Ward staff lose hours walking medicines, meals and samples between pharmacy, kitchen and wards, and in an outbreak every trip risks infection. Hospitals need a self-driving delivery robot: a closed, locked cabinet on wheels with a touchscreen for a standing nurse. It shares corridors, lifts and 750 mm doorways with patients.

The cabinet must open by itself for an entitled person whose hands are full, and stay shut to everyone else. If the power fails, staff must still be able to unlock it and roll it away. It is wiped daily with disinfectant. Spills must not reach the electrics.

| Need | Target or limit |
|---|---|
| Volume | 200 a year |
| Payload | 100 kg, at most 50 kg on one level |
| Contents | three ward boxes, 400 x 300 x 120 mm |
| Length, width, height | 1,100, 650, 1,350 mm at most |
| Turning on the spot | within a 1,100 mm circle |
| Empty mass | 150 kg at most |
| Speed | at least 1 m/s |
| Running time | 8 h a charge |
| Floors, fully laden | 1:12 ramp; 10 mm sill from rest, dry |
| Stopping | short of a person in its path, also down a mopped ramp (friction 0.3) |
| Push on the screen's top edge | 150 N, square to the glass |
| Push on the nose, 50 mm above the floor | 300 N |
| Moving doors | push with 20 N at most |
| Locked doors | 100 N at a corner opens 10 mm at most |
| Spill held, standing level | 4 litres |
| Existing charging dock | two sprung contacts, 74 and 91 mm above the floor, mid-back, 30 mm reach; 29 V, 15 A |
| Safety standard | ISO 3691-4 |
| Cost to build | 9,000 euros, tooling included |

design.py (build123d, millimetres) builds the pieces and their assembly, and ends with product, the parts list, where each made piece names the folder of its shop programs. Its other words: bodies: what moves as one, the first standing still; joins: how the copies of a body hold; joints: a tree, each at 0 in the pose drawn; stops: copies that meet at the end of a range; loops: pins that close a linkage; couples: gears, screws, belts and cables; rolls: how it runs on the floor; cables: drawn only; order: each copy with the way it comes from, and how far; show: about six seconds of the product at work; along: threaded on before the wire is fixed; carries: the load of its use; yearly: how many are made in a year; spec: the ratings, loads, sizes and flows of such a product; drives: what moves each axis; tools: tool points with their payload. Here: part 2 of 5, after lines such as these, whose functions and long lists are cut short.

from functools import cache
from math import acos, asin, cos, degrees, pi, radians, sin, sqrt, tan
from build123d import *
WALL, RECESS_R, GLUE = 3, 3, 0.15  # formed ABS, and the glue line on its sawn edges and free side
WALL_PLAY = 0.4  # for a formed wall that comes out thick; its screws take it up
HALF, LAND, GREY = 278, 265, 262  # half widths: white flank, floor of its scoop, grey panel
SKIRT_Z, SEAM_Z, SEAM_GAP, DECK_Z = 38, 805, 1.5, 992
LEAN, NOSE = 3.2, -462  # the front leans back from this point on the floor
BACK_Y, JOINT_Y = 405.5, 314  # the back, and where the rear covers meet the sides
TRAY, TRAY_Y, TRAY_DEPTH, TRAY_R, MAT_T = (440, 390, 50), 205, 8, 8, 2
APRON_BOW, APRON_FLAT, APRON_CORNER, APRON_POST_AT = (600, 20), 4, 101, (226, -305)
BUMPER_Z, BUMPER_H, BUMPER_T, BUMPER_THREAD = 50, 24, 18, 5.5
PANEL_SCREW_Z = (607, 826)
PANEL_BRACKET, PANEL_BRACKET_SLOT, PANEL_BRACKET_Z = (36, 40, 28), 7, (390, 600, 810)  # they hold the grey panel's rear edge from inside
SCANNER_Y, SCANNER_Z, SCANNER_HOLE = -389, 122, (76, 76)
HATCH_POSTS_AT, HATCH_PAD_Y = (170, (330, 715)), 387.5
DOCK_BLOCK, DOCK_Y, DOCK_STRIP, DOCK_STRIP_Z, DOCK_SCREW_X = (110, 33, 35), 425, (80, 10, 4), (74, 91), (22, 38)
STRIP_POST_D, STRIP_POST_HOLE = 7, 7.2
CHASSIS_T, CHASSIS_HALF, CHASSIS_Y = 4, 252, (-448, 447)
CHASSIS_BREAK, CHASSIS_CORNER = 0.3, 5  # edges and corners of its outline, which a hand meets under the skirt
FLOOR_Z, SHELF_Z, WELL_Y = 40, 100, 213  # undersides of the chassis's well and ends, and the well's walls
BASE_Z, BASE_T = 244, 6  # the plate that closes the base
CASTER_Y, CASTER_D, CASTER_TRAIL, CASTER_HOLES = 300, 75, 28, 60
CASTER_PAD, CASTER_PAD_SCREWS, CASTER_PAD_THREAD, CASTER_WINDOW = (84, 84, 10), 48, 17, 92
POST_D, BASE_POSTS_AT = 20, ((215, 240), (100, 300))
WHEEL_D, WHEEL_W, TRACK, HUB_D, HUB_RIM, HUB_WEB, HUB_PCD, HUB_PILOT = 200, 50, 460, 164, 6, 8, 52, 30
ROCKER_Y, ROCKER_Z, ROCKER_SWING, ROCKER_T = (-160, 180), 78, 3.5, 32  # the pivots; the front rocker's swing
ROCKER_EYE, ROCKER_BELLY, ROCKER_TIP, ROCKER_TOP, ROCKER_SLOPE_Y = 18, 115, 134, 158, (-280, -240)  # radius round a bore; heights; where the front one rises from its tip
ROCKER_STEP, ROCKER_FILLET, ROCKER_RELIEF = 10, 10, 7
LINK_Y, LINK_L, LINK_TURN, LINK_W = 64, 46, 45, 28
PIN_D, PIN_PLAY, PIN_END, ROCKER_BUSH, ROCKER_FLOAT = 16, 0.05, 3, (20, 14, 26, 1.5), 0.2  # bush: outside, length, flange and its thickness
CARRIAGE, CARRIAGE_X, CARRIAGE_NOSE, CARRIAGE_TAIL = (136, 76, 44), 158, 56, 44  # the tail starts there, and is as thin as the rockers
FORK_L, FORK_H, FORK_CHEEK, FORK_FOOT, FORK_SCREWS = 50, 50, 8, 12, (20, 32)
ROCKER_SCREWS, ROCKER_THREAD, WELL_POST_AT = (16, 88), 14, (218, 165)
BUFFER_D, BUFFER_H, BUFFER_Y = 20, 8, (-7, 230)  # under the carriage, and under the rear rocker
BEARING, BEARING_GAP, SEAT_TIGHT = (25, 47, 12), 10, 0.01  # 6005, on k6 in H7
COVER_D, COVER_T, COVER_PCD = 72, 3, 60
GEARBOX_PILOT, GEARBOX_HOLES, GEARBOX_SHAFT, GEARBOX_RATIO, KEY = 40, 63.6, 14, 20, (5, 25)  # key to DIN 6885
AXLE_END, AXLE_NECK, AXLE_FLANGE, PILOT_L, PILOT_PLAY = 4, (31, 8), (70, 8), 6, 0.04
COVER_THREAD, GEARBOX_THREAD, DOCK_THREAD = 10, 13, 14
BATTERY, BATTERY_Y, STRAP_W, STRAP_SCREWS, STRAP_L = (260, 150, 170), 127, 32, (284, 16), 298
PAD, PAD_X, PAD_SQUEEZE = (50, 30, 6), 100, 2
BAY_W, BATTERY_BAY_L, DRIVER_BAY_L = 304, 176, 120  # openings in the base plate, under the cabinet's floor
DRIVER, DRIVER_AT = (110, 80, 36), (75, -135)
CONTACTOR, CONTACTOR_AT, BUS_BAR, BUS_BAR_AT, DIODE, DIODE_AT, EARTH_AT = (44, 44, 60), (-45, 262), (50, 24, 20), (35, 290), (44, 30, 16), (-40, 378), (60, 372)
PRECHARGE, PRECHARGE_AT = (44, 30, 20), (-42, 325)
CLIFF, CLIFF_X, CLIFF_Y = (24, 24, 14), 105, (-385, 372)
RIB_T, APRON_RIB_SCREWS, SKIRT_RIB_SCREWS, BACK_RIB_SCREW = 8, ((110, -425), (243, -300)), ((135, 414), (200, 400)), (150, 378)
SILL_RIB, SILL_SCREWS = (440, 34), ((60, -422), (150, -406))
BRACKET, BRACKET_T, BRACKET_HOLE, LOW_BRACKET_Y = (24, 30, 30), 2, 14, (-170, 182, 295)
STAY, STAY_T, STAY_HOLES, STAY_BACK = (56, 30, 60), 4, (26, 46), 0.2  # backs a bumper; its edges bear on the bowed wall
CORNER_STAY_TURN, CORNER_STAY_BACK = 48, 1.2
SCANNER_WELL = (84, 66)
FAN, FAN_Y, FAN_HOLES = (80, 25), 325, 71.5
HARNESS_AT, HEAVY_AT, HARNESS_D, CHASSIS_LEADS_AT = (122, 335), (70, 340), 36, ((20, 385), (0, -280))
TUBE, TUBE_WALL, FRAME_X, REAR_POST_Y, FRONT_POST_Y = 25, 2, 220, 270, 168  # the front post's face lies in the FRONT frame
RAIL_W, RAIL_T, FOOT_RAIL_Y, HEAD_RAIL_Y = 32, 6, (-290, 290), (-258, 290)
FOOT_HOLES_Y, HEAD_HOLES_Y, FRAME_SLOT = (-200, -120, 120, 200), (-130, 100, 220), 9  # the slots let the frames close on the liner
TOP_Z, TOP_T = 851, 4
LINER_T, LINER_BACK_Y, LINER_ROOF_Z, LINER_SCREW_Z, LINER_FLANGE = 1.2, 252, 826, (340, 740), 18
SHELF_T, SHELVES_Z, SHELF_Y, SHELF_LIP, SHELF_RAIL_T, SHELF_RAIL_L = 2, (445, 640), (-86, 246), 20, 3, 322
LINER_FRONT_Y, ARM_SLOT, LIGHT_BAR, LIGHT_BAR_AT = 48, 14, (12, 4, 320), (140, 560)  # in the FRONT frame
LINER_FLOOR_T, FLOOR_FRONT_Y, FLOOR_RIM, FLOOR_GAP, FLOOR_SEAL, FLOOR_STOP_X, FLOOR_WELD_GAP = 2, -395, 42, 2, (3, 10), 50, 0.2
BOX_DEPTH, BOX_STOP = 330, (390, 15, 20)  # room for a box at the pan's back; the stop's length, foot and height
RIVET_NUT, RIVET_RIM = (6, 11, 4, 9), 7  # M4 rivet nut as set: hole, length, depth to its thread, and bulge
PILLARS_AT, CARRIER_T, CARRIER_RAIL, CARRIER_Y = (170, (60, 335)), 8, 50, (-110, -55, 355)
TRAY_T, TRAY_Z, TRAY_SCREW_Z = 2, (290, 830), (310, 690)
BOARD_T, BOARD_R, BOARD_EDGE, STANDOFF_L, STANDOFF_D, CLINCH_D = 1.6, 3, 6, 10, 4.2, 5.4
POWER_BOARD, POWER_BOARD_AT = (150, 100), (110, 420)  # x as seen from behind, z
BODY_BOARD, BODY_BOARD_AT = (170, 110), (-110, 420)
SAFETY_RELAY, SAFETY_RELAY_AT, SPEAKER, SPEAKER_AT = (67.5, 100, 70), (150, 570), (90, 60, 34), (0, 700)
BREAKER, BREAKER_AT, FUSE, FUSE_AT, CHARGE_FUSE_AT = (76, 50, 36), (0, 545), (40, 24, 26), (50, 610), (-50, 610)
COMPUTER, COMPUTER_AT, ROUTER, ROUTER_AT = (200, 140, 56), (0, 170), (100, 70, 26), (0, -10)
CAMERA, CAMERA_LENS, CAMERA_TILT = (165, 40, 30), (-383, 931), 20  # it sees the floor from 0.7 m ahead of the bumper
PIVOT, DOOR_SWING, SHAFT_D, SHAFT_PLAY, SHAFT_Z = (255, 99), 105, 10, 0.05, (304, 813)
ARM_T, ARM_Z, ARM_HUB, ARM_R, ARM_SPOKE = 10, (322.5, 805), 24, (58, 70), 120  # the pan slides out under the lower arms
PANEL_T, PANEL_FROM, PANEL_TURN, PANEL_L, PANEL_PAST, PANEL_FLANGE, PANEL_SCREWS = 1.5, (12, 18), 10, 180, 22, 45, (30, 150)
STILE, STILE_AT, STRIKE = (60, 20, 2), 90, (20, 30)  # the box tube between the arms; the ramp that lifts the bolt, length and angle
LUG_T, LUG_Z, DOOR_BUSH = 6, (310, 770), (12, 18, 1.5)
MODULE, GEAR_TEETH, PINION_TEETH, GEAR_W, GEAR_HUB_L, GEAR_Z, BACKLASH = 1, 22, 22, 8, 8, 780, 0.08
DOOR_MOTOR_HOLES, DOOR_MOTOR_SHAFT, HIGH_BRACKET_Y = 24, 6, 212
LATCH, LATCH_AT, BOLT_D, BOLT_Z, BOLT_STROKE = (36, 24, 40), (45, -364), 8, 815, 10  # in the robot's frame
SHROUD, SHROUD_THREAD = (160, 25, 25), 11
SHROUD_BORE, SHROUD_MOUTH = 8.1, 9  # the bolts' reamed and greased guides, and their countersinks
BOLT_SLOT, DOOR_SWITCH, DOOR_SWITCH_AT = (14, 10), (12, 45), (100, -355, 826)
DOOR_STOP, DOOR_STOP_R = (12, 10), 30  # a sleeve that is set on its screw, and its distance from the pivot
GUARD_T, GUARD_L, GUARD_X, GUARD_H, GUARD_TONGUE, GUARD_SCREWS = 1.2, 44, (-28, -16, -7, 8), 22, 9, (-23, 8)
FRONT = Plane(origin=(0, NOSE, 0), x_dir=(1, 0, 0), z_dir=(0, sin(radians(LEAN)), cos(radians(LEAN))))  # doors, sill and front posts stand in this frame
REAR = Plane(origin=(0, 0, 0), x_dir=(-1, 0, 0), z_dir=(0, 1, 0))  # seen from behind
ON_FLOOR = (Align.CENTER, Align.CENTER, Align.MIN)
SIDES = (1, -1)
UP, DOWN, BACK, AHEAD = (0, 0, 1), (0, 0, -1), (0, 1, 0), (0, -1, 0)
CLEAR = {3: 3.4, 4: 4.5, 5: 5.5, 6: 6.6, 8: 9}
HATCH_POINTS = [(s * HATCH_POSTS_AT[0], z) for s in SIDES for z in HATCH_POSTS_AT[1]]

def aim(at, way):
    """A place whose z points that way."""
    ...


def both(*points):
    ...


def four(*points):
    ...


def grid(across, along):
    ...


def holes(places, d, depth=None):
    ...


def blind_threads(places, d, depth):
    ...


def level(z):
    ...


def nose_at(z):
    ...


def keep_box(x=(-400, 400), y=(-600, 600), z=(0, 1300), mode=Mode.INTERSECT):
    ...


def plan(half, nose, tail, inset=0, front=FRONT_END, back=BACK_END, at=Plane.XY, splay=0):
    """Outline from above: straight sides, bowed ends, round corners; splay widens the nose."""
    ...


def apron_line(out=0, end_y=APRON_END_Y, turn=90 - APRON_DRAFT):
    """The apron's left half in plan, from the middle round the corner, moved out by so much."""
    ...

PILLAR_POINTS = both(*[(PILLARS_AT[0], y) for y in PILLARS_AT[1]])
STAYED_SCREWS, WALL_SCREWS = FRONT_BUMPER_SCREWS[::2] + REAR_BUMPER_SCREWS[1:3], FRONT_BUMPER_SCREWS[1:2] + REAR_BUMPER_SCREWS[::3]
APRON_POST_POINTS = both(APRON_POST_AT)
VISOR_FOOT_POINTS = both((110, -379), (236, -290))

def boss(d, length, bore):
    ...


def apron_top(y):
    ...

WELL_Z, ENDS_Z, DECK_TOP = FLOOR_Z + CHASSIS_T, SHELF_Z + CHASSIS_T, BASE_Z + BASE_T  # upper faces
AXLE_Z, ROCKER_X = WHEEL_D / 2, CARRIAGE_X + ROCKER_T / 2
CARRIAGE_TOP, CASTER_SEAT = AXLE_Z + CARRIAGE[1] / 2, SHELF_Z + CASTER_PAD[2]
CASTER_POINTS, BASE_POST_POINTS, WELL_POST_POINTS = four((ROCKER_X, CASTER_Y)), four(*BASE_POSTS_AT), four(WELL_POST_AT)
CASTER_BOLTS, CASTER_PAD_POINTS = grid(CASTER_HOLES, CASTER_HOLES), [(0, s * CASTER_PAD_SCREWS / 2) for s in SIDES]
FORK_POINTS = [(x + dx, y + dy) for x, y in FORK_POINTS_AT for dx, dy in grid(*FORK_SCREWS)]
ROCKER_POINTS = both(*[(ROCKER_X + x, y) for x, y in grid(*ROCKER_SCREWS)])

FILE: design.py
BUFFER_POINTS = [both((ROCKER_X, y)) for y in BUFFER_Y]
STRAP_POINTS = [(x, BATTERY_Y + y) for x, y in grid(*STRAP_SCREWS)]
EAR, EAR_T = 14, 3  # the mounting ears of bought boxes


def ear_points(size, at=(0, 0), pair=False):
    """Screw holes in the ears of a box: four, or a pair."""
    x = size[0] / 2 + EAR / 2
    return [(at[0] + dx, at[1] + dy) for dx, dy in (both((x, 0)) if pair else four((x, size[1] / 2 - 15)))]


DRIVER_POINTS = [p for at in both(DRIVER_AT) for p in ear_points(DRIVER, at)]
SWITCHGEAR_POINTS = [p for size, at in ((CONTACTOR, CONTACTOR_AT), (BUS_BAR, BUS_BAR_AT), (DIODE, DIODE_AT), (PRECHARGE, PRECHARGE_AT)) for p in ear_points(size, at, True)]
CLIFF_POINTS = both(*[(CLIFF_X, y) for y in CLIFF_Y])
CLIFF_SCREWS = [p for at in CLIFF_POINTS for p in ear_points(CLIFF, at, True)]
SCANNER_FEET, SCANNER_SCREWS = both((54, SCANNER_Y)), grid(44, 24)
LOW_BRACKETS = list(zip((HALF - WALL, GREY - WALL, GREY - WALL), LOW_BRACKET_Y, (FLOOR_Z, FLOOR_Z, SHELF_Z)))  # one on the white shell and two on the grey panel, under the chassis
LOW_BRACKET_POINTS = both(*[(x - BRACKET_HOLE, y) for x, y, _ in LOW_BRACKETS])
DOCK_POINTS = both((DOCK_SCREW_X[1], DOCK_Y + 10))
RAIL_X = FRAME_X + RAIL_W / 2
FOOT_POINTS, HEAD_POINTS = (both(*[(RAIL_X, y) for y in ys]) for ys in (FOOT_HOLES_Y, HEAD_HOLES_Y))
FLOOR_STOP_POINTS = both((FLOOR_STOP_X, FLOOR_FRONT_Y - DOOR_STOP[0] / 2 - 0.5))
STAY_FRAMES = [Plane(place * Pos(0, SHELF_Z - BUMPER_Z, -WALL - STAY_BACK)) for place in STAYED_SCREWS]
STAY_FRAMES = [Plane(frame.origin, frame.z_dir, DOWN).location for frame in STAY_FRAMES]
CORNER_AT = apron_line(-WALL - CORNER_STAY_BACK, None, CORNER_STAY_TURN).vertices().sort_by(Axis.X)[-1]
CORNER_STAY_FRAMES = [Plane((s * CORNER_AT.X, CORNER_AT.Y, SHELF_Z), Vector(AHEAD).rotate(Axis.Z, s * CORNER_STAY_TURN), DOWN).location for s in SIDES]
STAY_POINTS, CORNER_STAY_POINTS = ([tuple((frame * Pos(-reach, 0)).position)[:2] for frame in frames for reach in STAY_HOLES] for frames in (STAY_FRAMES, CORNER_STAY_FRAMES))
# The stays' outer screws end under the ribs, in holes of their own
APRON_RIB_HOLES, SKIRT_RIB_HOLES = both(*APRON_RIB_SCREWS) + (STAY_POINTS[:4] + CORNER_STAY_POINTS)[::2], both(*SKIRT_RIB_SCREWS) + STAY_POINTS[4::2]
CHASSIS_THREADS = STRAP_POINTS + DRIVER_POINTS + SWITCHGEAR_POINTS + CLIFF_SCREWS + SCANNER_FEET + LOW_BRACKET_POINTS + STAY_POINTS + CORNER_STAY_POINTS
CHASSIS_STUDS = BUFFER_POINTS[0] + BUFFER_POINTS[1] + [EARTH_AT]
FAN_POINTS = [(x, FAN_Y + y) for x, y in grid(FAN_HOLES, FAN_HOLES)]


def bent(points, t, plane):
    """Section of a sheet whose middle runs through the points; inner radius of one thickness."""
    with BuildSketch(plane) as section:
        with BuildLine():
            FilletPolyline(*points, radius=1.5 * t)
        trace(line_width=t)
    return section.sketch


def countersunk(points, z, d):
    with Locations(*[(x, y, z) for x, y in points]):
        CounterSinkHole(CLEAR[d] / 2, 1.12 * d + 0.1, 10, 90)


def make_chassis():
    well, ends = FLOOR_Z + CHASSIS_T / 2, SHELF_Z + CHASSIS_T / 2
    with BuildPart() as chassis:
        extrude(bent([(-460, ends), (-WELL_Y, ends), (-WELL_Y, well), (WELL_Y, well), (WELL_Y, ends), (460, ends)], CHASSIS_T, Plane.YZ), 280, both=True)
        with BuildSketch() as outline:
            add(plan(CHASSIS_HALF, *CHASSIS_Y, front=(585, 90), back=(691, 102)))
            with Locations(*both((HALF - WALL - 26, LOW_BRACKET_Y[0]))):
                RectangleRounded(40, BRACKET[1], 4)
            with Locations(*both((CARRIAGE_X + CARRIAGE[2] + 57, 0))):
                RectangleRounded(120, WHEEL_D + 20, 10, mode=Mode.SUBTRACT)
            with Locations((0, SCANNER_Y)):  # the scanner comes out downward
                RectangleRounded(*SCANNER_WELL, 4, mode=Mode.SUBTRACT)
            with Locations(*CASTER_POINTS):
                RectangleRounded(CASTER_WINDOW, CASTER_WINDOW, 8, mode=Mode.SUBTRACT)
            fillet(outline.vertices().filter_by(lambda v: abs(abs(v.X) - CHASSIS_HALF) < 0.01 and abs(v.Y) < WELL_Y), CHASSIS_CORNER)
        extrude(amount=200, mode=Mode.INTERSECT)
        holes(BASE_POST_POINTS + WELL_POST_POINTS + FORK_POINTS, CLEAR[6])
        holes(CHASSIS_STUDS, 6)
        holes(both(*APRON_RIB_SCREWS, *SKIRT_RIB_SCREWS) + APRON_POST_POINTS, CLEAR[4])
        holes(CHASSIS_THREADS, 4)
        holes(CHASSIS_LEADS_AT, HARNESS_D)
        countersunk(DOCK_POINTS, ENDS_Z, 4)
    return chassis.part


def post(d, length, thread, depth):
    """Round bar, tapped at both ends."""
    with BuildPart() as bar:
        Cylinder(d / 2, length, align=ON_FLOOR)
        chamfer(bar.edges().filter_by(GeomType.CIRCLE), 0.5)
        blind_threads([aim((0, 0, 0), DOWN), aim((0, 0, length), UP)], thread, depth)
    return bar.part


BASE_POST = (POST_D, BASE_Z - ENDS_Z, 6, 16)
WELL_POST = (POST_D, BASE_Z - WELL_Z, 6, 16)
CARRIER_Z = DECK_Z - TRAY_DEPTH - WALL - WALL_PLAY - CARRIER_T
PILLAR = (POST_D, CARRIER_Z - TOP_Z - TOP_T, 4, 11)
TRAY_Y0 = REAR_POST_Y + TUBE / 2
HATCH_POST = (12, HATCH_PAD_Y - WALL - TRAY_Y0 - TRAY_T, 4, 11)
APRON_POST = (12, round(apron_top(APRON_POST_AT[1]) - WALL - ENDS_Z), 4, 11)


def make_base_post():
    return post(*BASE_POST)


def make_well_post():
    """Takes a pivot's load straight up to the base plate, under the side frame."""
    return post(*WELL_POST)


def make_pillar():
    return post(*PILLAR)


def make_hatch_post():
    return post(*HATCH_POST)


def make_apron_post():
    """Stands under the screw at each end of the scanner's slot"""
    return post(*APRON_POST)


def make_base_plate():
    with BuildPart() as plate:
        extrude(plan(CHASSIS_HALF, -439, BACK_Y - 8.5, front=(593, 70), back=(1192, 66)), BASE_T)
        with BuildSketch():
            for y, length in ((BATTERY_Y, BATTERY_BAY_L), (DRIVER_AT[1], DRIVER_BAY_L)):
                with Locations((0, y)):
                    RectangleRounded(BAY_W, length, 8)
        extrude(amount=BASE_T, mode=Mode.SUBTRACT)
        countersunk(BASE_POST_POINTS + WELL_POST_POINTS, BASE_T, 6)
        countersunk(both(*SILL_SCREWS), BASE_T, 4)
        holes(FOOT_POINTS + FLOOR_STOP_POINTS, 6)
        holes(FAN_POINTS + both(BACK_RIB_SCREW), 4)
        holes([(0, FAN_Y)], FAN[0] - 4)
        holes(both(HARNESS_AT, HEAVY_AT), HARNESS_D)
    return plate.part


# Drive pieces stand on z = 0 with z along the axle, outward; y is up.
SEAT_DEPTH = 2 * BEARING[2] + BEARING_GAP
SEAT_X = CARRIAGE_X + CARRIAGE[2] - SEAT_DEPTH
COVER_POINTS = both((COVER_PCD / 2, 0)) + [(0, s * COVER_PCD / 2) for s in SIDES]
HUB_POINTS = both((HUB_PCD / 2, 0)) + [(0, s * HUB_PCD / 2) for s in SIDES]
GEARBOX_POINTS = grid(GEARBOX_HOLES, GEARBOX_HOLES)
HUB_X, WEB_X = (TRACK - WHEEL_W) / 2, SEAT_X + SEAT_DEPTH + AXLE_NECK[1] + AXLE_FLANGE[1]
KEYWAY_W, KEYWAY_TO = KEY[0] + 0.06, GEARBOX_SHAFT / 2 + 2.3  # DIN 6885, D10
CIRCLIP, PIN_CLIP = (23.9, 1.2), (15.2, 1)  # DIN 471 grooves and rings
CARRIAGE_MIDDLE = CARRIAGE[0] / 2 - CARRIAGE_NOSE
LINK_BORES = [(LINK_Y, s * (AXLE_Z - ROCKER_Z)) for s in SIDES]
LINK_LOW = Vector(LINK_Y, AXLE_Z + LINK_BORES[0][1])
LINK_HIGH = LINK_LOW + Vector(LINK_L, 0).rotate(Axis.Z, LINK_TURN)
EYES = [(ROCKER_Y[0], ROCKER_Z), (LINK_LOW.X, LINK_LOW.Y), (LINK_HIGH.X, LINK_HIGH.Y), (ROCKER_Y[1], ROCKER_Z)]  # y and z of a side's four pins
FORK_GAP = ROCKER_T + 2 * (ROCKER_BUSH[3] + ROCKER_FLOAT)
FORK_W = FORK_GAP + 2 * FORK_CHEEK
CLIP_SEAT = FORK_W / 2 + 0.2
PIN_L = FORK_W + 2 * PIN_END


def make_carriage():
    """Turned over for the right side, so it has a bore for the link and threads for the front rocker both above and below."""
    length, height, depth = CARRIAGE
    with BuildPart() as block:
        with Locations((CARRIAGE_MIDDLE, 0)):
            Box(*CARRIAGE, align=ON_FLOOR)
        keep_box(x=(CARRIAGE_TAIL, length), z=(ROCKER_T, depth), mode=Mode.SUBTRACT)
        holes([(0, 0, depth)], GEARBOX_PILOT)
        holes([(0, 0, depth)], BEARING[1], SEAT_DEPTH)
        holes(LINK_BORES, ROCKER_BUSH[0])
        chamfer(block.edges().filter_by(GeomType.CIRCLE).filter_by(lambda e: not 1 < e.arc_center.Z < ROCKER_T - 1), 0.5)
        blind_threads([(x, y, depth) for x, y in COVER_POINTS], 4, COVER_THREAD)
        blind_threads([(x, y, 0) for x, y in GEARBOX_POINTS], 5, GEARBOX_THREAD)
        blind_threads([aim((y, s * height / 2, x - CARRIAGE_X), (0, s, 0)) for x, y in ROCKER_POINTS if x > 0 for s in SIDES], 6, ROCKER_THREAD)
    return block.part


def fork_outline():
    with BuildSketch(Plane.XZ) as outline:
        Rectangle(FORK_W, FORK_H, align=(Align.CENTER, Align.MIN))
        with Locations((0, FORK_FOOT)):
            RectangleRounded(FORK_GAP, 2 * FORK_H, 6.5, align=(Align.CENTER, Align.MIN), mode=Mode.SUBTRACT)
    return outline.sketch


def make_pivot_fork():
    with BuildPart() as fork:
        extrude(fork_outline(), FORK_L / 2, both=True)
        holes([aim((0, 0, ROCKER_Z - WELL_Z), (1, 0, 0))], PIN_D)
        holes([(x, y, FORK_FOOT + 1) for x, y in grid(*FORK_SCREWS)], 6, FORK_FOOT + 2)
    return fork.part


def make_pivot_pin():
    with BuildPart() as pin:
        Cylinder((PIN_D - PIN_PLAY) / 2, PIN_L)
        chamfer(pin.edges().filter_by(GeomType.CIRCLE), 0.5)
        for s in SIDES:
            with BuildSketch(level(s * CLIP_SEAT)):
                Circle(PIN_D)
                Circle(PIN_CLIP[0] / 2, mode=Mode.SUBTRACT)
            extrude(amount=s * (PIN_CLIP[1] + 0.1), mode=Mode.SUBTRACT)
    return pin.part


# The rockers are drawn as seen from the left: x is the robot's y, and y its z. The same pieces serve both sides.
ROCKER_BORES = EYES[:1], EYES[2:]
ROCKER_SEATS = [[(s * CASTER_Y + dy, CASTER_SEAT, 0) for _, dy in CASTER_PAD_POINTS] for s in (-1, 1)]
ROCKER_HOLES = [(y, ROCKER_TOP, x) for x, y in grid(*ROCKER_SCREWS)]


def rocker_belly(s, pivot):
    """Corners from the tip, along the caster's seat and round the lug; s is the way to the caster."""
    tip, seat = (s * (CASTER_Y + e * CASTER_PAD[1] / 2) for e in SIDES)
    near, far = (pivot + e * s * ROCKER_EYE for e in SIDES)
    return [(tip, ROCKER_TIP), (tip, CASTER_SEAT), (seat, CASTER_SEAT), (seat - s * ROCKER_STEP, ROCKER_BELLY), (near, ROCKER_BELLY), (near, ROCKER_Z), (far, ROCKER_Z), (far, ROCKER_BELLY)]


def rocker_outline(corners, eyes, hollows):
    with BuildSketch() as outline:
        Polygon(*corners, align=None)
        with Locations(*eyes):
            Circle(ROCKER_EYE)
        fillet([outline.vertices().sort_by_distance(corner)[0] for corner in hollows], ROCKER_FILLET)
    return outline.sketch


def front_rocker_outline():
    """It lies on the carriage, whose nose stands against its shoulder."""
    belly, tail = rocker_belly(-1, ROCKER_Y[0]), ROCKER_SCREWS[1] / 2 + 10
    back = [(-CARRIAGE_NOSE, ROCKER_BELLY), (-CARRIAGE_NOSE, CARRIAGE_TOP), (tail, CARRIAGE_TOP), (tail, ROCKER_TOP), (ROCKER_SLOPE_Y[1], ROCKER_TOP), (ROCKER_SLOPE_Y[0], ROCKER_TIP)]
    with BuildSketch() as outline:
        add(rocker_outline(belly + back, ROCKER_BORES[0], [belly[3], belly[4], belly[7], back[-1]]))
        with Locations((-CARRIAGE_NOSE, CARRIAGE_TOP - ROCKER_RELIEF)):
            Circle(ROCKER_RELIEF, mode=Mode.SUBTRACT)
    return outline.sketch


def rear_rocker_outline():
    """It tapers from the link's eye to its tip."""
    belly = rocker_belly(1, ROCKER_Y[1])
    reaches = [Vector(corner) - LINK_HIGH for corner in (belly[-1], belly[0])]
    touches = [LINK_HIGH + reach.normalized().rotate(Axis.Z, -s * degrees(acos(ROCKER_EYE / reach.length))) * ROCKER_EYE for reach, s in zip(reaches, SIDES)]
    return rocker_outline((belly + [(p.X, p.Y) for p in touches])[::-1], ROCKER_BORES[1], [belly[3], belly[4], belly[7]])


def rocker(outline, bores, seats):
    with BuildPart() as arm:
        extrude(outline, ROCKER_T / 2, both=True)
        holes(bores, ROCKER_BUSH[0])
        chamfer(arm.edges().filter_by(GeomType.CIRCLE).filter_by(lambda e: e.is_closed), 0.5)
        blind_threads([aim(at, AHEAD) for at in seats], 8, CASTER_PAD_THREAD)
    return arm.part


def make_front_rocker():
    with BuildPart() as arm:
        add(rocker(front_rocker_outline(), ROCKER_BORES[0], ROCKER_SEATS[0]))
        holes([aim(at, BACK) for at in ROCKER_HOLES], CLEAR[6])
    return arm.part


def make_rocker():
    """The rear one. A blow of 1600 N from a sill stresses it to 50 MPa."""
    return rocker(rear_rocker_outline(), ROCKER_BORES[1], ROCKER_SEATS[1])


def make_rocker_link():
    with BuildPart() as link:
        with BuildSketch():
            with Locations((LINK_L / 2, 0)):
                SlotCenterToCenter(LINK_L, LINK_W)
        extrude(amount=FORK_CHEEK / 2, both=True)
        holes([(0, 0), (LINK_L, 0)], PIN_D)
    return link.part


def make_caster_pad():
    """Its face with the countersinks lies on the caster's plate."""
    with BuildPart() as pad:
        slab(CASTER_PAD, r=8)
        holes(CASTER_BOLTS, 8)
        with Locations(*[(x, y, CASTER_PAD[2]) for x, y in CASTER_PAD_POINTS]):
            CounterSinkHole(CLEAR[8] / 2, 1.12 * 8 + 0.1, None, 90)
    return pad.part


def make_bearing_cover():
    with BuildPart() as cover:
        Cylinder(COVER_D / 2, COVER_T, align=ON_FLOOR)
        Hole(BEARING[1] / 2 - 2.5)
        holes(COVER_POINTS, CLEAR[4])
    return cover.part


INNER_SPACER, OUTER_SPACER = (30, BEARING_GAP, BEARING[0] + 0.2), (BEARING[1] - 0.2, BEARING_GAP, 41)


def make_inner_spacer():
    return boss(*INNER_SPACER)


def make_outer_spacer():
    return boss(*OUTER_SPACER)


def make_axle():
    neck, flange = SEAT_DEPTH + AXLE_NECK[1], SEAT_DEPTH + AXLE_NECK[1] + AXLE_FLANGE[1]
    with BuildPart() as axle:
        for d, start, end in ((BEARING[0] + SEAT_TIGHT, -AXLE_END, SEAT_DEPTH), (AXLE_NECK[0], SEAT_DEPTH, neck), (AXLE_FLANGE[0], neck, flange), (HUB_PILOT - PILOT_PLAY, flange, flange + PILOT_L)):
            with BuildSketch(level(start)):
                Circle(d / 2)
            extrude(amount=end - start)
        rims = axle.edges().filter_by(GeomType.CIRCLE)
        chamfer(rims.group_by(Axis.Z)[0] + rims.group_by(Axis.Z)[-1] + rims.group_by(SortBy.RADIUS)[-1], 0.5)
        with BuildSketch():
            Circle(BEARING[0])
            Circle(CIRCLIP[0] / 2, mode=Mode.SUBTRACT)
        extrude(amount=-CIRCLIP[1] - 0.1, mode=Mode.SUBTRACT)
        Hole(GEARBOX_SHAFT / 2)
        with Locations((KEYWAY_TO - KEY[0] / 2, 0)):
            Box(KEY[0], KEYWAY_W, 200, mode=Mode.SUBTRACT)
        holes(HUB_POINTS, 6)
    return axle.part


def make_hub():
    web = WEB_X - HUB_X
    with BuildPart() as hub:
        Cylinder(HUB_D / 2, WHEEL_W, align=ON_FLOOR)
        holes([(0, 0, 0)], HUB_D - 2 * HUB_RIM, web)
        holes([(0, 0, WHEEL_W)], HUB_D - 2 * HUB_RIM, WHEEL_W - web - HUB_WEB)
        Hole(HUB_PILOT / 2)
        rims = hub.edges().filter_by(GeomType.CIRCLE)
        chamfer(rims.group_by(SortBy.RADIUS)[-1] + [rims.group_by(SortBy.RADIUS)[0].sort_by(Axis.Z)[0]], 1)
        holes(HUB_POINTS, CLEAR[6])
    return hub.part


SHEET_T = 2  # steel brackets


def make_battery_tray():
    side = BATTERY[1] / 2 + 2 + SHEET_T / 2
    with BuildPart() as tray:
        extrude(bent([(-side, 25), (-side, SHEET_T / 2), (side, SHEET_T / 2), (side, 25)], SHEET_T, Plane.YZ), BATTERY[0] / 2, both=True)
        Box(STRAP_L, STRAP_W, SHEET_T, align=ON_FLOOR)
        holes(grid(*STRAP_SCREWS), CLEAR[4])
    return tray.part


def hat(half, height, foot):
    low, high = SHEET_T / 2, height - SHEET_T / 2
    return bent([(-foot, low), (-half, low), (-half, high), (half, high), (half, low), (foot, low)], SHEET_T, Plane.XZ)


def make_battery_strap():
    with BuildPart() as strap:
        extrude(hat(BATTERY[0] / 2 + 1 + SHEET_T / 2, BATTERY[2] + PAD[2] - PAD_SQUEEZE + SHEET_T, STRAP_L / 2), STRAP_W / 2, both=True)
        holes(grid(*STRAP_SCREWS), CLEAR[4])
    return strap.part


def make_battery_pad():
    with BuildPart() as pad:
        with BuildSketch():
            RectangleRounded(*PAD[:2], 5)
        extrude(amount=PAD[2])
    return pad.part


def make_scanner_bracket():
    with BuildPart() as bracket:
        extrude(hat(38, SCANNER_Z - SHELF_Z + SHEET_T, SCANNER_FEET[0][0] + 10), 22, both=True)
        holes([(x, 0) for x, _ in SCANNER_FEET] + SCANNER_SCREWS, CLEAR[4])
    return bracket.part


def make_bumper_stay():
    reach, width, height = STAY
    t = STAY_T / 2
    with BuildPart() as stay:
        extrude(bent([(-t, height), (-t, t), (-reach, t)], STAY_T, Plane.XZ), width / 2, both=True)
        holes([(-x, 0) for x in STAY_HOLES], CLEAR[4])
        holes([aim((0, 0, SHELF_Z - BUMPER_Z), (1, 0, 0))], CLEAR[4])
    return stay.part


DOCK_SINK = 1.5
STRIP_POINTS = both(*[(DOCK_SCREW_X[0], z) for z in DOCK_STRIP_Z])
STRIP_POST = (STRIP_POST_D, DOCK_BLOCK[1] - DOCK_SINK, 3, 10)


def make_dock_block():
    width, depth, height = DOCK_BLOCK
    face = REAR.offset(DOCK_Y + depth)
    with BuildPart() as block:
        with BuildSketch(face):
            with Locations((0, SHELF_Z - height / 2)):
                RectangleRounded(width, height, 4)
        extrude(amount=-depth)
        with BuildSketch(face):
            with Locations(*[(0, z) for z in DOCK_STRIP_Z]):
                SlotOverall(DOCK_STRIP[0] + 0.6, DOCK_STRIP[1] + 0.6)
        extrude(amount=-DOCK_SINK, mode=Mode.SUBTRACT)
        holes([aim((x, DOCK_Y, z), BACK) for x, z in STRIP_POINTS], STRIP_POST_HOLE, 50)
        blind_threads([(x, y, SHELF_Z) for x, y in DOCK_POINTS], 4, DOCK_THREAD)
    return block.part


def make_strip_post():
    """Carries the current through the block: strip and cable lug are both screwed down on brass."""
    return post(*STRIP_POST)


def make_dock_strip():
    with BuildPart() as strip:
        with BuildSketch():
            SlotOverall(*DOCK_STRIP[:2])
        extrude(amount=DOCK_STRIP[2])
        countersunk(both((DOCK_SCREW_X[0], 0)), DOCK_STRIP[2], 3)
    return strip.part


# ---------------------------------------------------------------- cabinet

POST_X, POST_Z = FRAME_X + TUBE / 2, (DECK_TOP + RAIL_T, TOP_Z - RAIL_T)
PLATE_TOP, LINER_X = TOP_Z + TOP_T, FRAME_X - LINER_T
TRAY_FACE = REAR.offset(TRAY_Y0 + TRAY_T)  # the board tray's rear face
LINER_SCREW_Y = (0, REAR_POST_Y)
LATCH_POINTS = [p for at in both(LATCH_AT) for p in ear_points(LATCH, at, True)]
CAMERA_FOOT_POINTS, CAMERA_SCREWS = both((25, -302)), both((25, 0))
CAMERA_FRAME = Location((0, *CAMERA_LENS), (CAMERA_TILT, 0, 0)) * Pos(0, CAMERA[1] / 2, -CAMERA[2] / 2)  # the middle of its underside

TOP_BOX_POINTS = ear_points(COMPUTER, COMPUTER_AT) + ear_points(ROUTER, ROUTER_AT, True)
TOP_LEAD_AT = (70, 325)
TRAY_POINTS, PANEL_BRACKET_POINTS = (both(*[(POST_X, z) for z in heights]) for heights in (TRAY_SCREW_Z, PANEL_BRACKET_Z))
TRAY_BOXES = ((SAFETY_RELAY, SAFETY_RELAY_AT), (SPEAKER, SPEAKER_AT), (BREAKER, BREAKER_AT), (FUSE, FUSE_AT), (FUSE, CHARGE_FUSE_AT))
TRAY_BOX_POINTS = [p for size, at in TRAY_BOXES for p in ear_points(size, at, True)]


def board_holes(size, at=(0, 0)):
    return [(at[0] + x, at[1] + y) for x, y in grid(size[0] - 2 * BOARD_EDGE, size[1] - 2 * BOARD_EDGE)]


STANDOFF_POINTS = board_holes(POWER_BOARD, POWER_BOARD_AT) + board_holes(BODY_BOARD, BODY_BOARD_AT)


def tube_section():
    with BuildSketch() as section:
        RectangleRounded(TUBE, TUBE, 3)
        RectangleRounded(TUBE - 2 * TUBE_WALL, TUBE - 2 * TUBE_WALL, 3 - TUBE_WALL, mode=Mode.SUBTRACT)
    return section.sketch


# Rivet nuts in the left posts: the way that each hole faces, and its heights
MID_POST_HOLES = {(-1, 0, 0): LINER_SCREW_Z, (1, 0, 0): PANEL_SCREW_Z}
REAR_POST_HOLES = {(-1, 0, 0): LINER_SCREW_Z, (1, 0, 0): LINER_SCREW_Z, BACK: TRAY_SCREW_Z + PANEL_BRACKET_Z}  # both flanks, so that it serves either side


def post_holes(faces):
    return [aim(Vector(way) * TUBE / 2 + Vector(0, 0, z - POST_Z[0]), way) for way, heights in faces.items() for z in heights]


def upright(faces):
    with BuildPart() as tube:
        extrude(tube_section(), POST_Z[1] - POST_Z[0])
        with Locations(*post_holes(faces)):
            CounterSinkHole(RIVET_NUT[0] / 2, RIVET_RIM / 2, 5, 90)
    return tube.part


def make_mid_post():
    return upright(MID_POST_HOLES)


def make_rear_post():
    return upright(REAR_POST_HOLES)


POST_VENT = ((0, TUBE / 2, 30), 3.5)  # for welding
FRONT_POST_L = (POST_Z[1] - POST_Z[0]) / cos(radians(LEAN))
FRONT_POST_Z = (POST_Z[0] + (FRONT_POST_Y + TUBE / 2) * sin(radians(LEAN))) / cos(radians(LEAN))  # its foot, in the FRONT frame


def make_front_post():
    mitre = (0, -sin(radians(LEAN)), cos(radians(LEAN)))
    with BuildPart() as tube:
        extrude(Pos(0, 0, -5) * tube_section(), FRONT_POST_L + 10)
        split(bisect_by=Plane((0, 0, 0), z_dir=mitre))
        split(bisect_by=Plane((0, 0, FRONT_POST_L), z_dir=mitre), keep=Keep.BOTTOM)
        holes([aim(POST_VENT[0], BACK)], POST_VENT[1], 5)
    return tube.part


def frame_slots(points):
    with BuildSketch() as slots:
        with Locations(*points):
            SlotOverall(FRAME_SLOT, CLEAR[6])
    return slots.sketch


def rail(ends):
    with BuildSketch() as outline:
        with Locations((0, sum(ends) / 2)):
            RectangleRounded(RAIL_W, ends[1] - ends[0], 2)
    return outline.sketch


def make_foot_rail():
    with BuildPart() as bar:
        extrude(rail(FOOT_RAIL_Y), RAIL_T)
        extrude(frame_slots([(0, y) for y in FOOT_HOLES_Y]), RAIL_T, mode=Mode.SUBTRACT)
    return bar.part


def make_head_rail():
    with BuildPart() as bar:
        extrude(rail(HEAD_RAIL_Y), RAIL_T)
        holes([(0, y) for y in HEAD_HOLES_Y], 6)
    return bar.part


def make_top_plate():
    with BuildPart() as plate:
        extrude(plan(CHASSIS_HALF, -407, BACK_Y - 8.5, front=(593, 70), back=(1192, 66)), TOP_T)
        extrude(frame_slots(HEAD_POINTS), TOP_T, mode=Mode.SUBTRACT)
        holes(both(DOOR_SWITCH_AT[:2]), DOOR_SWITCH[0] + 0.5)
        holes(VISOR_FOOT_POINTS + PILLAR_POINTS + LATCH_POINTS, CLEAR[4])
        holes(CAMERA_FOOT_POINTS + TOP_BOX_POINTS + both(BACK_RIB_SCREW), 4)
        holes(both(LATCH_AT), BOLT_D + 2)
        holes(both(TOP_LEAD_AT), HARNESS_D)
    return plate.part


SHROUD_POINTS = [(x, 0, SHROUD[2]) for x, _ in LATCH_POINTS]
SHROUD_GUIDES = both((LATCH_AT[0], 0, SHROUD[2]))


def make_bolt_shroud():
    """Hangs behind the finger notch on the latches' screws. It hides both bolts down to the doors' flanges, and guides them against the ramps' side thrust."""
    with BuildPart() as bar:
        Box(*SHROUD, align=ON_FLOOR)
        with Locations(*SHROUD_GUIDES):
            CounterSinkHole(SHROUD_BORE / 2, SHROUD_MOUTH / 2, counter_sink_angle=90)
        blind_threads(SHROUD_POINTS, 4, SHROUD_THREAD)
    return bar.part


def post_face_y(z):
    """The front post's leading face at that height."""
    return nose_at(z) + FRONT_POST_Y / cos(radians(LEAN))


def make_liner_side():
    """Runs forward to the door's skin and shuts off the hinge bay; the goosenecks pass through two slots."""
    low, high = DECK_TOP, POST_Z[1] - 1
    front = lambda z: nose_at(z) + LINER_FRONT_Y / cos(radians(LEAN))
    with BuildPart() as wall:
        with BuildSketch(Plane.YZ):
            Polygon((front(low), low), (TRAY_Y0 - 1, low), (TRAY_Y0 - 1, high), (front(high), high), align=None)
        extrude(amount=LINER_T / 2, both=True)
        with BuildSketch(Plane(FRONT.origin, FRONT.y_dir, FRONT.x_dir)):
            with Locations(*[(0, z) for z in ARM_Z]):
                SlotOverall(2 * FRONT_POST_Y, ARM_SLOT)
            with Locations(LIGHT_BAR_AT):
                SlotOverall(LIGHT_BAR[2] - 10, LIGHT_BAR[0] - 6, rotation=90)
        extrude(amount=LINER_T, both=True, mode=Mode.SUBTRACT)
        holes([aim((0, y, z), (1, 0, 0)) for y in LINER_SCREW_Y for z in LINER_SCREW_Z], CLEAR[4])
    return wall.part


def make_liner_back():
    x, y = LINER_X - LINER_T / 2, LINER_BACK_Y + LINER_T / 2
    with BuildPart() as wall:
        extrude(bent([(-x, TRAY_Y0 - 1), (-x, y), (x, y), (x, TRAY_Y0 - 1)], LINER_T, level(DECK_TOP)), POST_Z[1] - 1 - DECK_TOP, dir=UP)
        holes([aim((0, REAR_POST_Y, z), (1, 0, 0)) for z in LINER_SCREW_Z], CLEAR[4], 300)
    return wall.part


def make_liner_roof():
    x, z, front = LINER_X - LINER_T / 2, LINER_T / 2, post_face_y(LINER_ROOF_Z) + 6
    with BuildPart() as roof:
        extrude(bent([(-x, LINER_FLANGE), (-x, z), (x, z), (x, LINER_FLANGE)], LINER_T, Plane.XZ.offset(-LINER_BACK_Y)), LINER_BACK_Y - front, dir=AHEAD)
        extrude(bent([(front - 5, TOP_Z - LINER_ROOF_Z - 1), (front - 5, z), (front + 5, z)], LINER_T, Plane.YZ), LINER_X - 4, both=True)  # shuts the room above it
    return roof.part


FLOOR_HALF, FLOOR_BACK_Y = LINER_X - FLOOR_GAP, LINER_BACK_Y - FLOOR_GAP


def rim_reach(turn):
    """How far a rim runs on past the pan's flat floor, so many degrees up its bend."""
    return LINER_FLOOR_T * sin(radians(turn)) - FLOOR_WELD_GAP * sqrt(0.5)


def floor_rim(side):
    """One side of the pan, with its bend; its outer face lies on y = 0."""
    t = LINER_FLOOR_T
    bend, half = Location((0, 2 * t, 2 * t)), side / 2 - 2 * t
    with BuildPart() as rim:
        with BuildSketch(Plane.YZ):
            with Locations((2 * t, 2 * t)):
                Circle(2 * t)
                Circle(t, mode=Mode.SUBTRACT)
            Rectangle(2 * t, 2 * t, align=Align.MIN, mode=Mode.INTERSECT)
            with Locations((0, 2 * t)):
                Rectangle(t, FLOOR_RIM - 2 * t, align=Align.MIN)
        extrude(amount=half + rim_reach(90), both=True)
        for s in SIDES:
            for turn in (0, 30, 60, 90):
                with BuildSketch(Plane(bend * Rot(-90 - turn, 0, 0))):
                    with Locations((s * (half + rim_reach(turn) + t), 1.5 * t)):
                        Rectangle(2 * t, 2 * t)
            loft(mode=Mode.SUBTRACT)
    return rim.part


def make_liner_floor():
    """A pan with no hole in it, which holds a spill of 11 litres, or of 4 on the ramp. It lifts out through the doorway for washing, and uncovers battery and drivers."""
    # The rims meet corner to corner, from their tops down round the bends, and are TIG welded tight. The beads are left out
    t, length = LINER_FLOOR_T, FLOOR_BACK_Y - FLOOR_FRONT_Y
    with BuildPart() as pan:
        with Locations((0, (FLOOR_FRONT_Y + FLOOR_BACK_Y) / 2)):
            Box(2 * FLOOR_HALF - 4 * t, length - 4 * t, t, align=ON_FLOOR)
        for (x, y), turn, side in (((0, FLOOR_FRONT_Y), 0, 2 * FLOOR_HALF), ((0, FLOOR_BACK_Y), 180, 2 * FLOOR_HALF), *[((s * FLOOR_HALF, FLOOR_FRONT_Y + length / 2), s * 90, length) for s in SIDES]):
            add(Location((x, y), turn) * floor_rim(side))
    return pan.part


def make_box_stop():
    """Welded into the pan, it keeps a box behind the axle; a spill runs past its ends."""
    length, foot, height = BOX_STOP
    t = LINER_FLOOR_T / 2
    with BuildPart() as stop:
        extrude(bent([(-foot, t), (-t, t), (-t, height)], LINER_FLOOR_T, Plane.YZ), length / 2, both=True)
    return stop.part


SHELF_MIDDLE, SHELF_RIB = sum(SHELF_Y) / 2, (390, 50, 16)


def make_shelf():
    """The front lip stands up and keeps boxes behind the axle, and on in a stop; the rear lip hooks behind the rails."""
    z = SHELF_T / 2
    with BuildPart() as shelf:
        extrude(bent([(SHELF_Y[0] + z, SHELF_T + SHELF_LIP), (SHELF_Y[0] + z, z), (SHELF_Y[1] - z, z), (SHELF_Y[1] - z, -SHELF_LIP)], SHELF_T, Plane.YZ), LINER_X - 3, both=True)
    return shelf.part


def make_shelf_rib():
    length, width, depth = SHELF_RIB
    z = -SHELF_T / 2
    with BuildPart() as rib:
        extrude(bent([(-width / 2, -depth), (-width / 2, z), (width / 2, z), (width / 2, -depth)], SHELF_T, Plane.YZ), length / 2, both=True)
    return rib.part


def make_shelf_rail():
    t = -SHELF_RAIL_T / 2
    with BuildPart() as angle:
        extrude(bent([(t, -SHELF_LIP), (t, t), (-SHELF_LIP, t)], SHELF_RAIL_T, Plane.XZ), SHELF_RAIL_L / 2, both=True)
    return angle.part


def make_board_tray():
    with BuildPart() as tray:
        with BuildSketch():
            with Locations((0, sum(TRAY_Z) / 2)):
                RectangleRounded(2 * (FRAME_X + TUBE), TRAY_Z[1] - TRAY_Z[0], 8)
        extrude(amount=-TRAY_T)
        holes(TRAY_POINTS + PANEL_BRACKET_POINTS + HATCH_POINTS, CLEAR[4])
        holes(STANDOFF_POINTS, STANDOFF_D)
        holes(TRAY_BOX_POINTS, CLINCH_D)
    return tray.part


def board(size):
    with BuildPart() as laminate:
        with BuildSketch():
            RectangleRounded(*size, BOARD_R)
        extrude(amount=BOARD_T)
        holes(board_holes(size), 3.2)
    return laminate.part


def make_power_board():
    return board(POWER_BOARD)


def make_body_board():
    return board(BODY_BOARD)


def make_camera_bracket():
    low, leg = PLATE_TOP + SHEET_T / 2, CAMERA_FOOT_POINTS[0][1] - 16
    tip = (CAMERA_FRAME * Pos(0, 6 - CAMERA[1] / 2, -SHEET_T / 2)).position
    with BuildPart() as bracket:
        extrude(bent([(leg + 26, low), (leg, low), (leg, tip.Z + (leg - tip.Y) * tan(radians(CAMERA_TILT))), (tip.Y, tip.Z)], SHEET_T, Plane.YZ), 40, both=True)
        holes([Pos(x, y, low) for x, y in CAMERA_FOOT_POINTS] + [CAMERA_FRAME * Pos(x, y) for x, y in CAMERA_SCREWS], CLEAR[4], 5)
    return bracket.part


def angle_bracket(reach, width, height):
    """The upright leg is bonded to a cover, whose inside lies on x = 0."""
    t = BRACKET_T / 2
    with BuildPart() as angle:
        extrude(bent([(-t, height), (-t, t), (-reach, t)], BRACKET_T, Plane.XZ), width / 2, both=True)
    return angle.part


def make_cover_bracket():
    with BuildPart() as bracket:
        add(angle_bracket(*BRACKET))
        holes([(-BRACKET_HOLE, 0)], CLEAR[4])
    return bracket.part


def make_panel_bracket():
    """Screwed to the rear post through the board tray; its slot lets the panel be set flush with the hatch."""
    with BuildPart() as bracket:
        add(angle_bracket(*PANEL_BRACKET))
        with BuildSketch():
            with Locations((POST_X + WALL - GREY, 0)):
                SlotOverall(PANEL_BRACKET_SLOT, CLEAR[4])
        extrude(amount=BRACKET_T, mode=Mode.SUBTRACT)
    return bracket.part


# ---------------------------------------------------------------- doors: flat pieces are drawn for the left one, in the FRONT frame, and turned over for the right

MOTOR_AT = (PIVOT[0], PIVOT[1] + MODULE * (GEAR_TEETH + PINION_TEETH) / 2)
PANEL_FRAME = Location(PANEL_FROM, PANEL_TURN)  # x along the arms' back edge
PIN_TURN = ARM_SPOKE - 90
PANEL_Z = sum(ARM_Z) / 2
PANEL_HALF = (ARM_Z[1] - ARM_Z[0]) / 2 + PANEL_PAST
GEAR_HUB, GEAR_PIN, ARM_PIN = 18, 3, 4
GEAR_PIN_Z = GEAR_W + GEAR_HUB_L / 2
CLIP, CLIP_TOP = (8, 1), LUG_Z[0] - 1.5  # DIN 6799 groove and clip
ARM_THREAD = 9
STOP_TURN = degrees(asin((ARM_R[1] - ARM_R[0] + DOOR_STOP[0]) / 2 / DOOR_STOP_R))  # from the lower arm's spoke to the stop that it touches
DOOR_STOP_POINTS = [tuple(Vector(PIVOT) + Vector(DOOR_STOP_R, 0).rotate(Axis.Z, turn))[:2] for turn in (ARM_SPOKE - STOP_TURN, ARM_SPOKE + DOOR_SWING + STOP_TURN)]
MESH_AT = (PIVOT[0], (PIVOT[1] + MOTOR_AT[1]) / 2)
GUARD_POINTS = [(MESH_AT[0] + GUARD_SCREWS[0], MESH_AT[1] + s * GUARD_SCREWS[1]) for s in SIDES]
DOOR_MOTOR_POINTS, HIGH_BRACKET_POINT = [(MOTOR_AT[0] + s * DOOR_MOTOR_HOLES / 2, MOTOR_AT[1]) for s in SIDES], (HALF - WALL - BRACKET_HOLE, HIGH_BRACKET_Y)


def lug(reach):
    """Its edge lies on the post's front and outer faces."""
    outer = FRAME_X + TUBE
    with BuildSketch() as outline:
        Polygon((FRAME_X + 4, FRONT_POST_Y), (PIVOT[0] - reach, PIVOT[1] - 11), (PIVOT[0] + 9, PIVOT[1] - 11), (PIVOT[0] + reach, MOTOR_AT[1] - 10),
                (PIVOT[0] + reach, FRONT_POST_Y + TUBE - 4), (outer, FRONT_POST_Y + TUBE - 4), (outer, FRONT_POST_Y), align=None)
        fillet(outline.vertices().group_by(Axis.Y)[0], 9)
    return outline.sketch


def make_lower_lug():
    with BuildPart() as plate:
        with BuildSketch():
            add(lug(11))
            SlotCenterPoint(tuple((Vector(PIVOT) + Vector(DOOR_STOP_POINTS[1])) / 2)[:2], PIVOT, DOOR_STOP[0] + 1)  # a nose for the open door's stop
        extrude(amount=LUG_T / 2, both=True)
        holes([PIVOT], DOOR_BUSH[0])
        holes(DOOR_STOP_POINTS, 6)
    return plate.part


def make_door_stop():
    return boss(*DOOR_STOP, CLEAR[6])


def make_upper_lug():
    with BuildPart() as plate:
        with BuildSketch():
            add(lug(17))
            with Locations((FRAME_X + TUBE, FRONT_POST_Y)):  # a tail for the side shell's bracket
                Rectangle(PIVOT[0] + 17 - FRAME_X - TUBE, HIGH_BRACKET_Y + 15 - FRONT_POST_Y, align=Align.MIN)
            with Locations(MESH_AT):  # a land for the gear guard
                RectangleRounded(1 - GUARD_X[0], GUARD_L, 3, align=(Align.MAX, Align.CENTER))
        extrude(amount=LUG_T / 2, both=True)
        holes(GUARD_POINTS, 3)
        holes([PIVOT, MOTOR_AT], DOOR_BUSH[0])
        holes(DOOR_MOTOR_POINTS, CLEAR[3])
        holes([HIGH_BRACKET_POINT], 4)
    return plate.part


def make_door_arm():
    """A gooseneck: it reaches round the pillar's edge when the door is open."""
    inner, outer = ARM_R
    with BuildPart() as arm:
        with BuildSketch() as outline:
            with BuildLine():
                CenterArc(PIVOT, (inner + outer) / 2, ARM_SPOKE, 112)
            trace(line_width=outer - inner)
            with Locations(PANEL_FRAME):
                Rectangle(200, 60, align=(Align.MIN, Align.MAX))
            with Locations(PIVOT):
                Circle(inner, mode=Mode.SUBTRACT)
                Circle(ARM_HUB / 2)
                SlotCenterPoint(tuple(Vector((inner + outer) / 4, 0).rotate(Axis.Z, ARM_SPOKE))[:2], (0, 0), outer - inner)
            add(plan(HALF, 0, 1000, WALL + GLUE), mode=Mode.INTERSECT)
        extrude(amount=ARM_T / 2, both=True)
        holes([PIVOT], SHAFT_D)
        holes([Location(PIVOT, PIN_TURN) * Rot(0, 90, 0)], ARM_PIN, 15)
        blind_threads([PANEL_FRAME * aim((x, 0, 0), BACK) for x in PANEL_SCREWS], 4, ARM_THREAD)
    return arm.part


STILE_L = ARM_Z[1] - ARM_Z[0] - ARM_T


def make_door_stile():
    """Welded between the arms, it keeps the leaf from twisting: 100 N at the lower free corner opens it up to 6 mm."""
    width, depth, wall = STILE
    with BuildPart() as tube:
        with BuildSketch():
            RectangleRounded(width, depth, wall + 0.5)
            RectangleRounded(width - 2 * wall, depth - 2 * wall, 0.5, mode=Mode.SUBTRACT)
        extrude(amount=STILE_L / 2, both=True)
        holes([aim((0, depth / 2, 0), BACK)], POST_VENT[1], 5)
    return tube.part


def make_door_panel():
    """Each flange ends in a ramp, so that a door which is pushed shut lifts the bolt and locks itself."""
    t, z = PANEL_T / 2, PANEL_HALF - PANEL_T / 2
    ramp = Vector(PANEL_FLANGE, z) + Vector(STRIKE[0], 0).rotate(Axis.Z, -STRIKE[1])
    bolt = PANEL_FRAME.inverse() * FRONT.location.inverse() * Pos(*LATCH_AT, BOLT_Z + 7)
    with BuildPart() as panel:
        extrude(bent([(ramp.X, -ramp.Y), (PANEL_FLANGE, -z), (t, -z), (t, z), (PANEL_FLANGE, z), (ramp.X, ramp.Y)], PANEL_T, Plane.YZ), PANEL_L, dir=(1, 0, 0))
        holes([aim((x, 0, s * (PANEL_HALF - PANEL_PAST)), BACK) for x in PANEL_SCREWS for s in SIDES], CLEAR[4], 5)
        with BuildSketch():
            with Locations((bolt.position.X, bolt.position.Y)):
                SlotOverall(*BOLT_SLOT)
        extrude(amount=PANEL_HALF, both=True, mode=Mode.SUBTRACT)
    return panel.part


def make_door_shaft():
    with BuildPart() as shaft:
        Cylinder((SHAFT_D - SHAFT_PLAY) / 2, SHAFT_Z[1] - SHAFT_Z[0], align=ON_FLOOR)
        chamfer(shaft.edges().filter_by(GeomType.CIRCLE), 0.5)
        with BuildSketch(level(CLIP_TOP - SHAFT_Z[0])):
            Circle(SHAFT_D)
            Circle(CLIP[0] / 2, mode=Mode.SUBTRACT)
        extrude(amount=-CLIP[1] - 0.05, mode=Mode.SUBTRACT)
        holes([aim((0, 0, ARM_Z[1] - SHAFT_Z[0]), (1, 0, 0))], ARM_PIN, 10)  # only the upper arm is pinned; the lower one finds its own place
        holes([aim((0, 0, GEAR_Z + GEAR_PIN_Z - SHAFT_Z[0]), (1, 0, 0))], GEAR_PIN, 10)
    return shaft.part


def spur(teeth):
    """Involute teeth of 20 degrees, the first on +x."""
    pitch = MODULE * teeth / 2
    base, root, tip = pitch * cos(radians(20)), pitch - 1.25 * MODULE, pitch + MODULE
    involute = lambda r: tan(acos(min(base / r, 1))) - acos(min(base / r, 1))
    half = lambda r: degrees((pi * MODULE / 2 - BACKLASH) / (2 * pitch) + involute(pitch) - involute(r))
    point = lambda r, s: Vector(r, 0).rotate(Axis.Z, s * half(r))
    with BuildSketch() as tooth:
        with BuildLine():
            for s in SIDES:
                Line(point(root - 0.5, s), point(base, s))
                ThreePointArc(point(base, s), point(pitch + 0.1, s), point(tip, s))
            ThreePointArc(point(tip, 1), (tip, 0), point(tip, -1))
            Line(point(root - 0.5, 1), point(root - 0.5, -1))
        make_face()
    with BuildSketch() as wheel:
        Circle(root)
        with PolarLocations(0, teeth):
            add(tooth.sketch)
    return wheel.sketch


def gear(teeth, hub, bore):
    with BuildPart() as wheel:
        extrude(spur(teeth), GEAR_W, dir=UP)
        with Locations((0, 0, GEAR_W)):
            Cylinder(hub / 2, GEAR_HUB_L, align=ON_FLOOR)
        Hole(bore / 2)
    return wheel.part


def make_door_gear():
    with BuildPart() as wheel:
        add(gear(GEAR_TEETH, GEAR_HUB, SHAFT_D))
        holes([aim((0, 0, GEAR_PIN_Z), (1, 0, 0))], GEAR_PIN, 12)
    return wheel.part


def make_door_pinion():
    with BuildPart() as wheel:
        add(gear(PINION_TEETH, GEAR_HUB, DOOR_MOTOR_SHAFT))
        holes([aim((GEAR_HUB / 2, 0, GEAR_PIN_Z), (1, 0, 0))], 4, GEAR_HUB / 2)
    return wheel.part


def make_gear_guard():
    """Keeps fingers out of the mesh, which lies over the origin; the side shell closes the far side."""
    foot, wall, lid, tip = GUARD_X
    with BuildPart() as guard:
        extrude(bent([(foot, GUARD_T / 2), (wall, GUARD_T / 2), (wall, GUARD_H), (tip, GUARD_H)], GUARD_T, Plane.XZ), GUARD_L / 2, both=True)
        for y in ((GUARD_TONGUE / 2, GUARD_L), (-GUARD_L, -GUARD_TONGUE / 2)):
            keep_box(x=(lid, 2 * tip), y=y, mode=Mode.SUBTRACT)
        holes([(GUARD_SCREWS[0], s * GUARD_SCREWS[1]) for s in SIDES], CLEAR[3])
    return guard.part



KEY_SIZE = {3: 2, 4: 2.5, 5: 3, 6: 4, 8: 5}
BUTTON_HEAD = {3: (5.7, 1.65), 4: (7.6, 2.2), 5: (9.5, 2.75), 6: (10.5, 3.3), 8: (14, 4.4)}
CAP_HEAD = {3: 5.5, 4: 7, 5: 8.5, 6: 10, 8: 13}


def steps(*rounds, bore=0):
    """A turned shape from (diameter, from, to) along z."""
    with BuildPart() as part:
        for d, start, end in rounds:
            with Locations((0, 0, start)):
                Cylinder(d / 2, end - start, align=ON_FLOOR)
        if bore:
            Hole(bore / 2)
    return part.part


def slab(size, z=0, at=(0, 0), r=0, mode=Mode.ADD):
    with BuildSketch(level(z), mode=Mode.PRIVATE) as outline:
        with Locations(at):
            RectangleRounded(size[0], size[1], r) if r else Rectangle(size[0], size[1])
    extrude(outline.sketch, size[2], mode=mode)


@cache
def screw(standard, d, length):
    with BuildPart() as part:
        add(steps((d, -length, 0)))
        top = 0
        if standard == "ISO7380":
            across, top = BUTTON_HEAD[d]
            add(steps((across, 0, 0.2 * top)))
            with Locations((0, 0, 0.2 * top)):
                Cone(across / 2, 0.23 * across, 0.8 * top, align=ON_FLOOR)
        elif standard == "ISO4762":
            top = d
            add(steps((CAP_HEAD[d], 0, top)))
        elif standard == "ISO10642":
            with Locations((0, 0, -0.62 * d)):
                Cone(d / 2, 1.12 * d, 0.62 * d, align=ON_FLOOR)
        with BuildSketch(level(top)):
            RegularPolygon((KEY_SIZE[d] if standard != "ISO4026" else d / 2) / 2, 6, major_radius=False)
        extrude(amount=-0.35 * d, mode=Mode.SUBTRACT)
    return part.part


def nut(d, flats, height, collar=0):
    with BuildPart() as part:
        with BuildSketch():
            RegularPolygon(flats / 2, 6, major_radius=False)
        extrude(amount=height)
        add(steps((0.9 * flats, 0, height + collar)))
        Hole(d / 2)
    return part.part


def open_ring(outside, bore, t, gap):
    with BuildPart() as ring:
        add(steps((outside, 0, t), bore=bore))
        slab((outside, gap, t), at=(outside / 2, 0), mode=Mode.SUBTRACT)
    return ring.part


def make_tyre():
    with BuildPart() as tyre:
        Cylinder(WHEEL_D / 2, WHEEL_W, align=ON_FLOOR)
        fillet(tyre.edges().filter_by(GeomType.CIRCLE), 6)
        Hole(HUB_D / 2 - 2)  # stretched onto the hub
    return tyre.part


# The servo and its gearbox hang inboard of their flange face, z = 0.
FLANGE_T, KEY_Z, MOTOR_PLUG, ENCODER_PLUG = 8, 22, (0, 52, -85), (0, 25, -142)
LEVER_AT, LEVER_L, LEVER_SWING, SHEATH_Z = (0, 40, -130), 30, 15, -110  # the brake's hand release, and where its Bowden cable's sheath ends


def make_gearbox_case():
    with BuildPart() as case:
        slab((CARRIAGE[1], CARRIAGE[1], -FLANGE_T), r=5)
        add(steps((76, -55, -FLANGE_T), (GEARBOX_PILOT - 0.05, 0, 4)))
        add(steps((62, -50, -12), (GEARBOX_SHAFT + 0.06, -12, 4), (12.06, -55, -50)), mode=Mode.SUBTRACT)
        holes(GEARBOX_POINTS, CLEAR[5])
    return case.part


def make_gearbox_output():
    with BuildPart() as output:
        add(steps((58, -34, -12.1), (GEARBOX_SHAFT - 0.02, -12.1, 38)))
        add(steps((12.2, -34, -18)), mode=Mode.SUBTRACT)
        with BuildSketch(Plane(origin=(GEARBOX_SHAFT / 2 - 3, 0, KEY_Z), x_dir=UP, z_dir=(1, 0, 0))):
            SlotOverall(KEY[1], KEY[0] - 0.03)  # keyseat P9
        extrude(amount=KEY[0], mode=Mode.SUBTRACT)
    return output.part


@cache
def make_key():
    with BuildPart() as key:
        with BuildSketch(Plane.YZ):
            SlotOverall(KEY[1], KEY[0], rotation=90)
        extrude(amount=KEY[0])
    return key.part


def make_motor_case():
    with BuildPart() as case:
        add(steps((78, -110, -55)))
        with Locations((0, 42, MOTOR_PLUG[2])):
            Box(34, 20, 30)
        add(steps((70, -104, -60), (12.06, -110, -55)), mode=Mode.SUBTRACT)
    return case.part


def make_motor_rotor():
    return steps((12, -140, -18.2), (38, -100, -65), (56, -124, -121))


def make_motor_brake():
    with BuildPart() as brake:
        add(steps((72, -135, -110), bore=13))
        add(steps((58, -124.2, -120.8)), mode=Mode.SUBTRACT)
        slab((16, 14, 10), LEVER_AT[2] - 5, (0, LEVER_AT[1] - 2))
        slab((6.1, 12, 10), LEVER_AT[2] - 5, (0, LEVER_AT[1] + 2), mode=Mode.SUBTRACT)
        holes([aim(LEVER_AT, (1, 0, 0))], 4.06)
        slab((12, LEVER_L + 12, -3), SHEATH_Z, (0, LEVER_AT[1] + LEVER_L / 2))
        holes([(0, LEVER_AT[1] + LEVER_L, SHEATH_Z)], BOWDEN_D + 0.2, 4)
    return brake.part


def make_brake_lever():
    with BuildPart() as lever:
        slab((6, LEVER_L + 6, 4), -2, (0, LEVER_L / 2 + 1))
        Cylinder(2, 16, rotation=(0, 90, 0))
    return lever.part
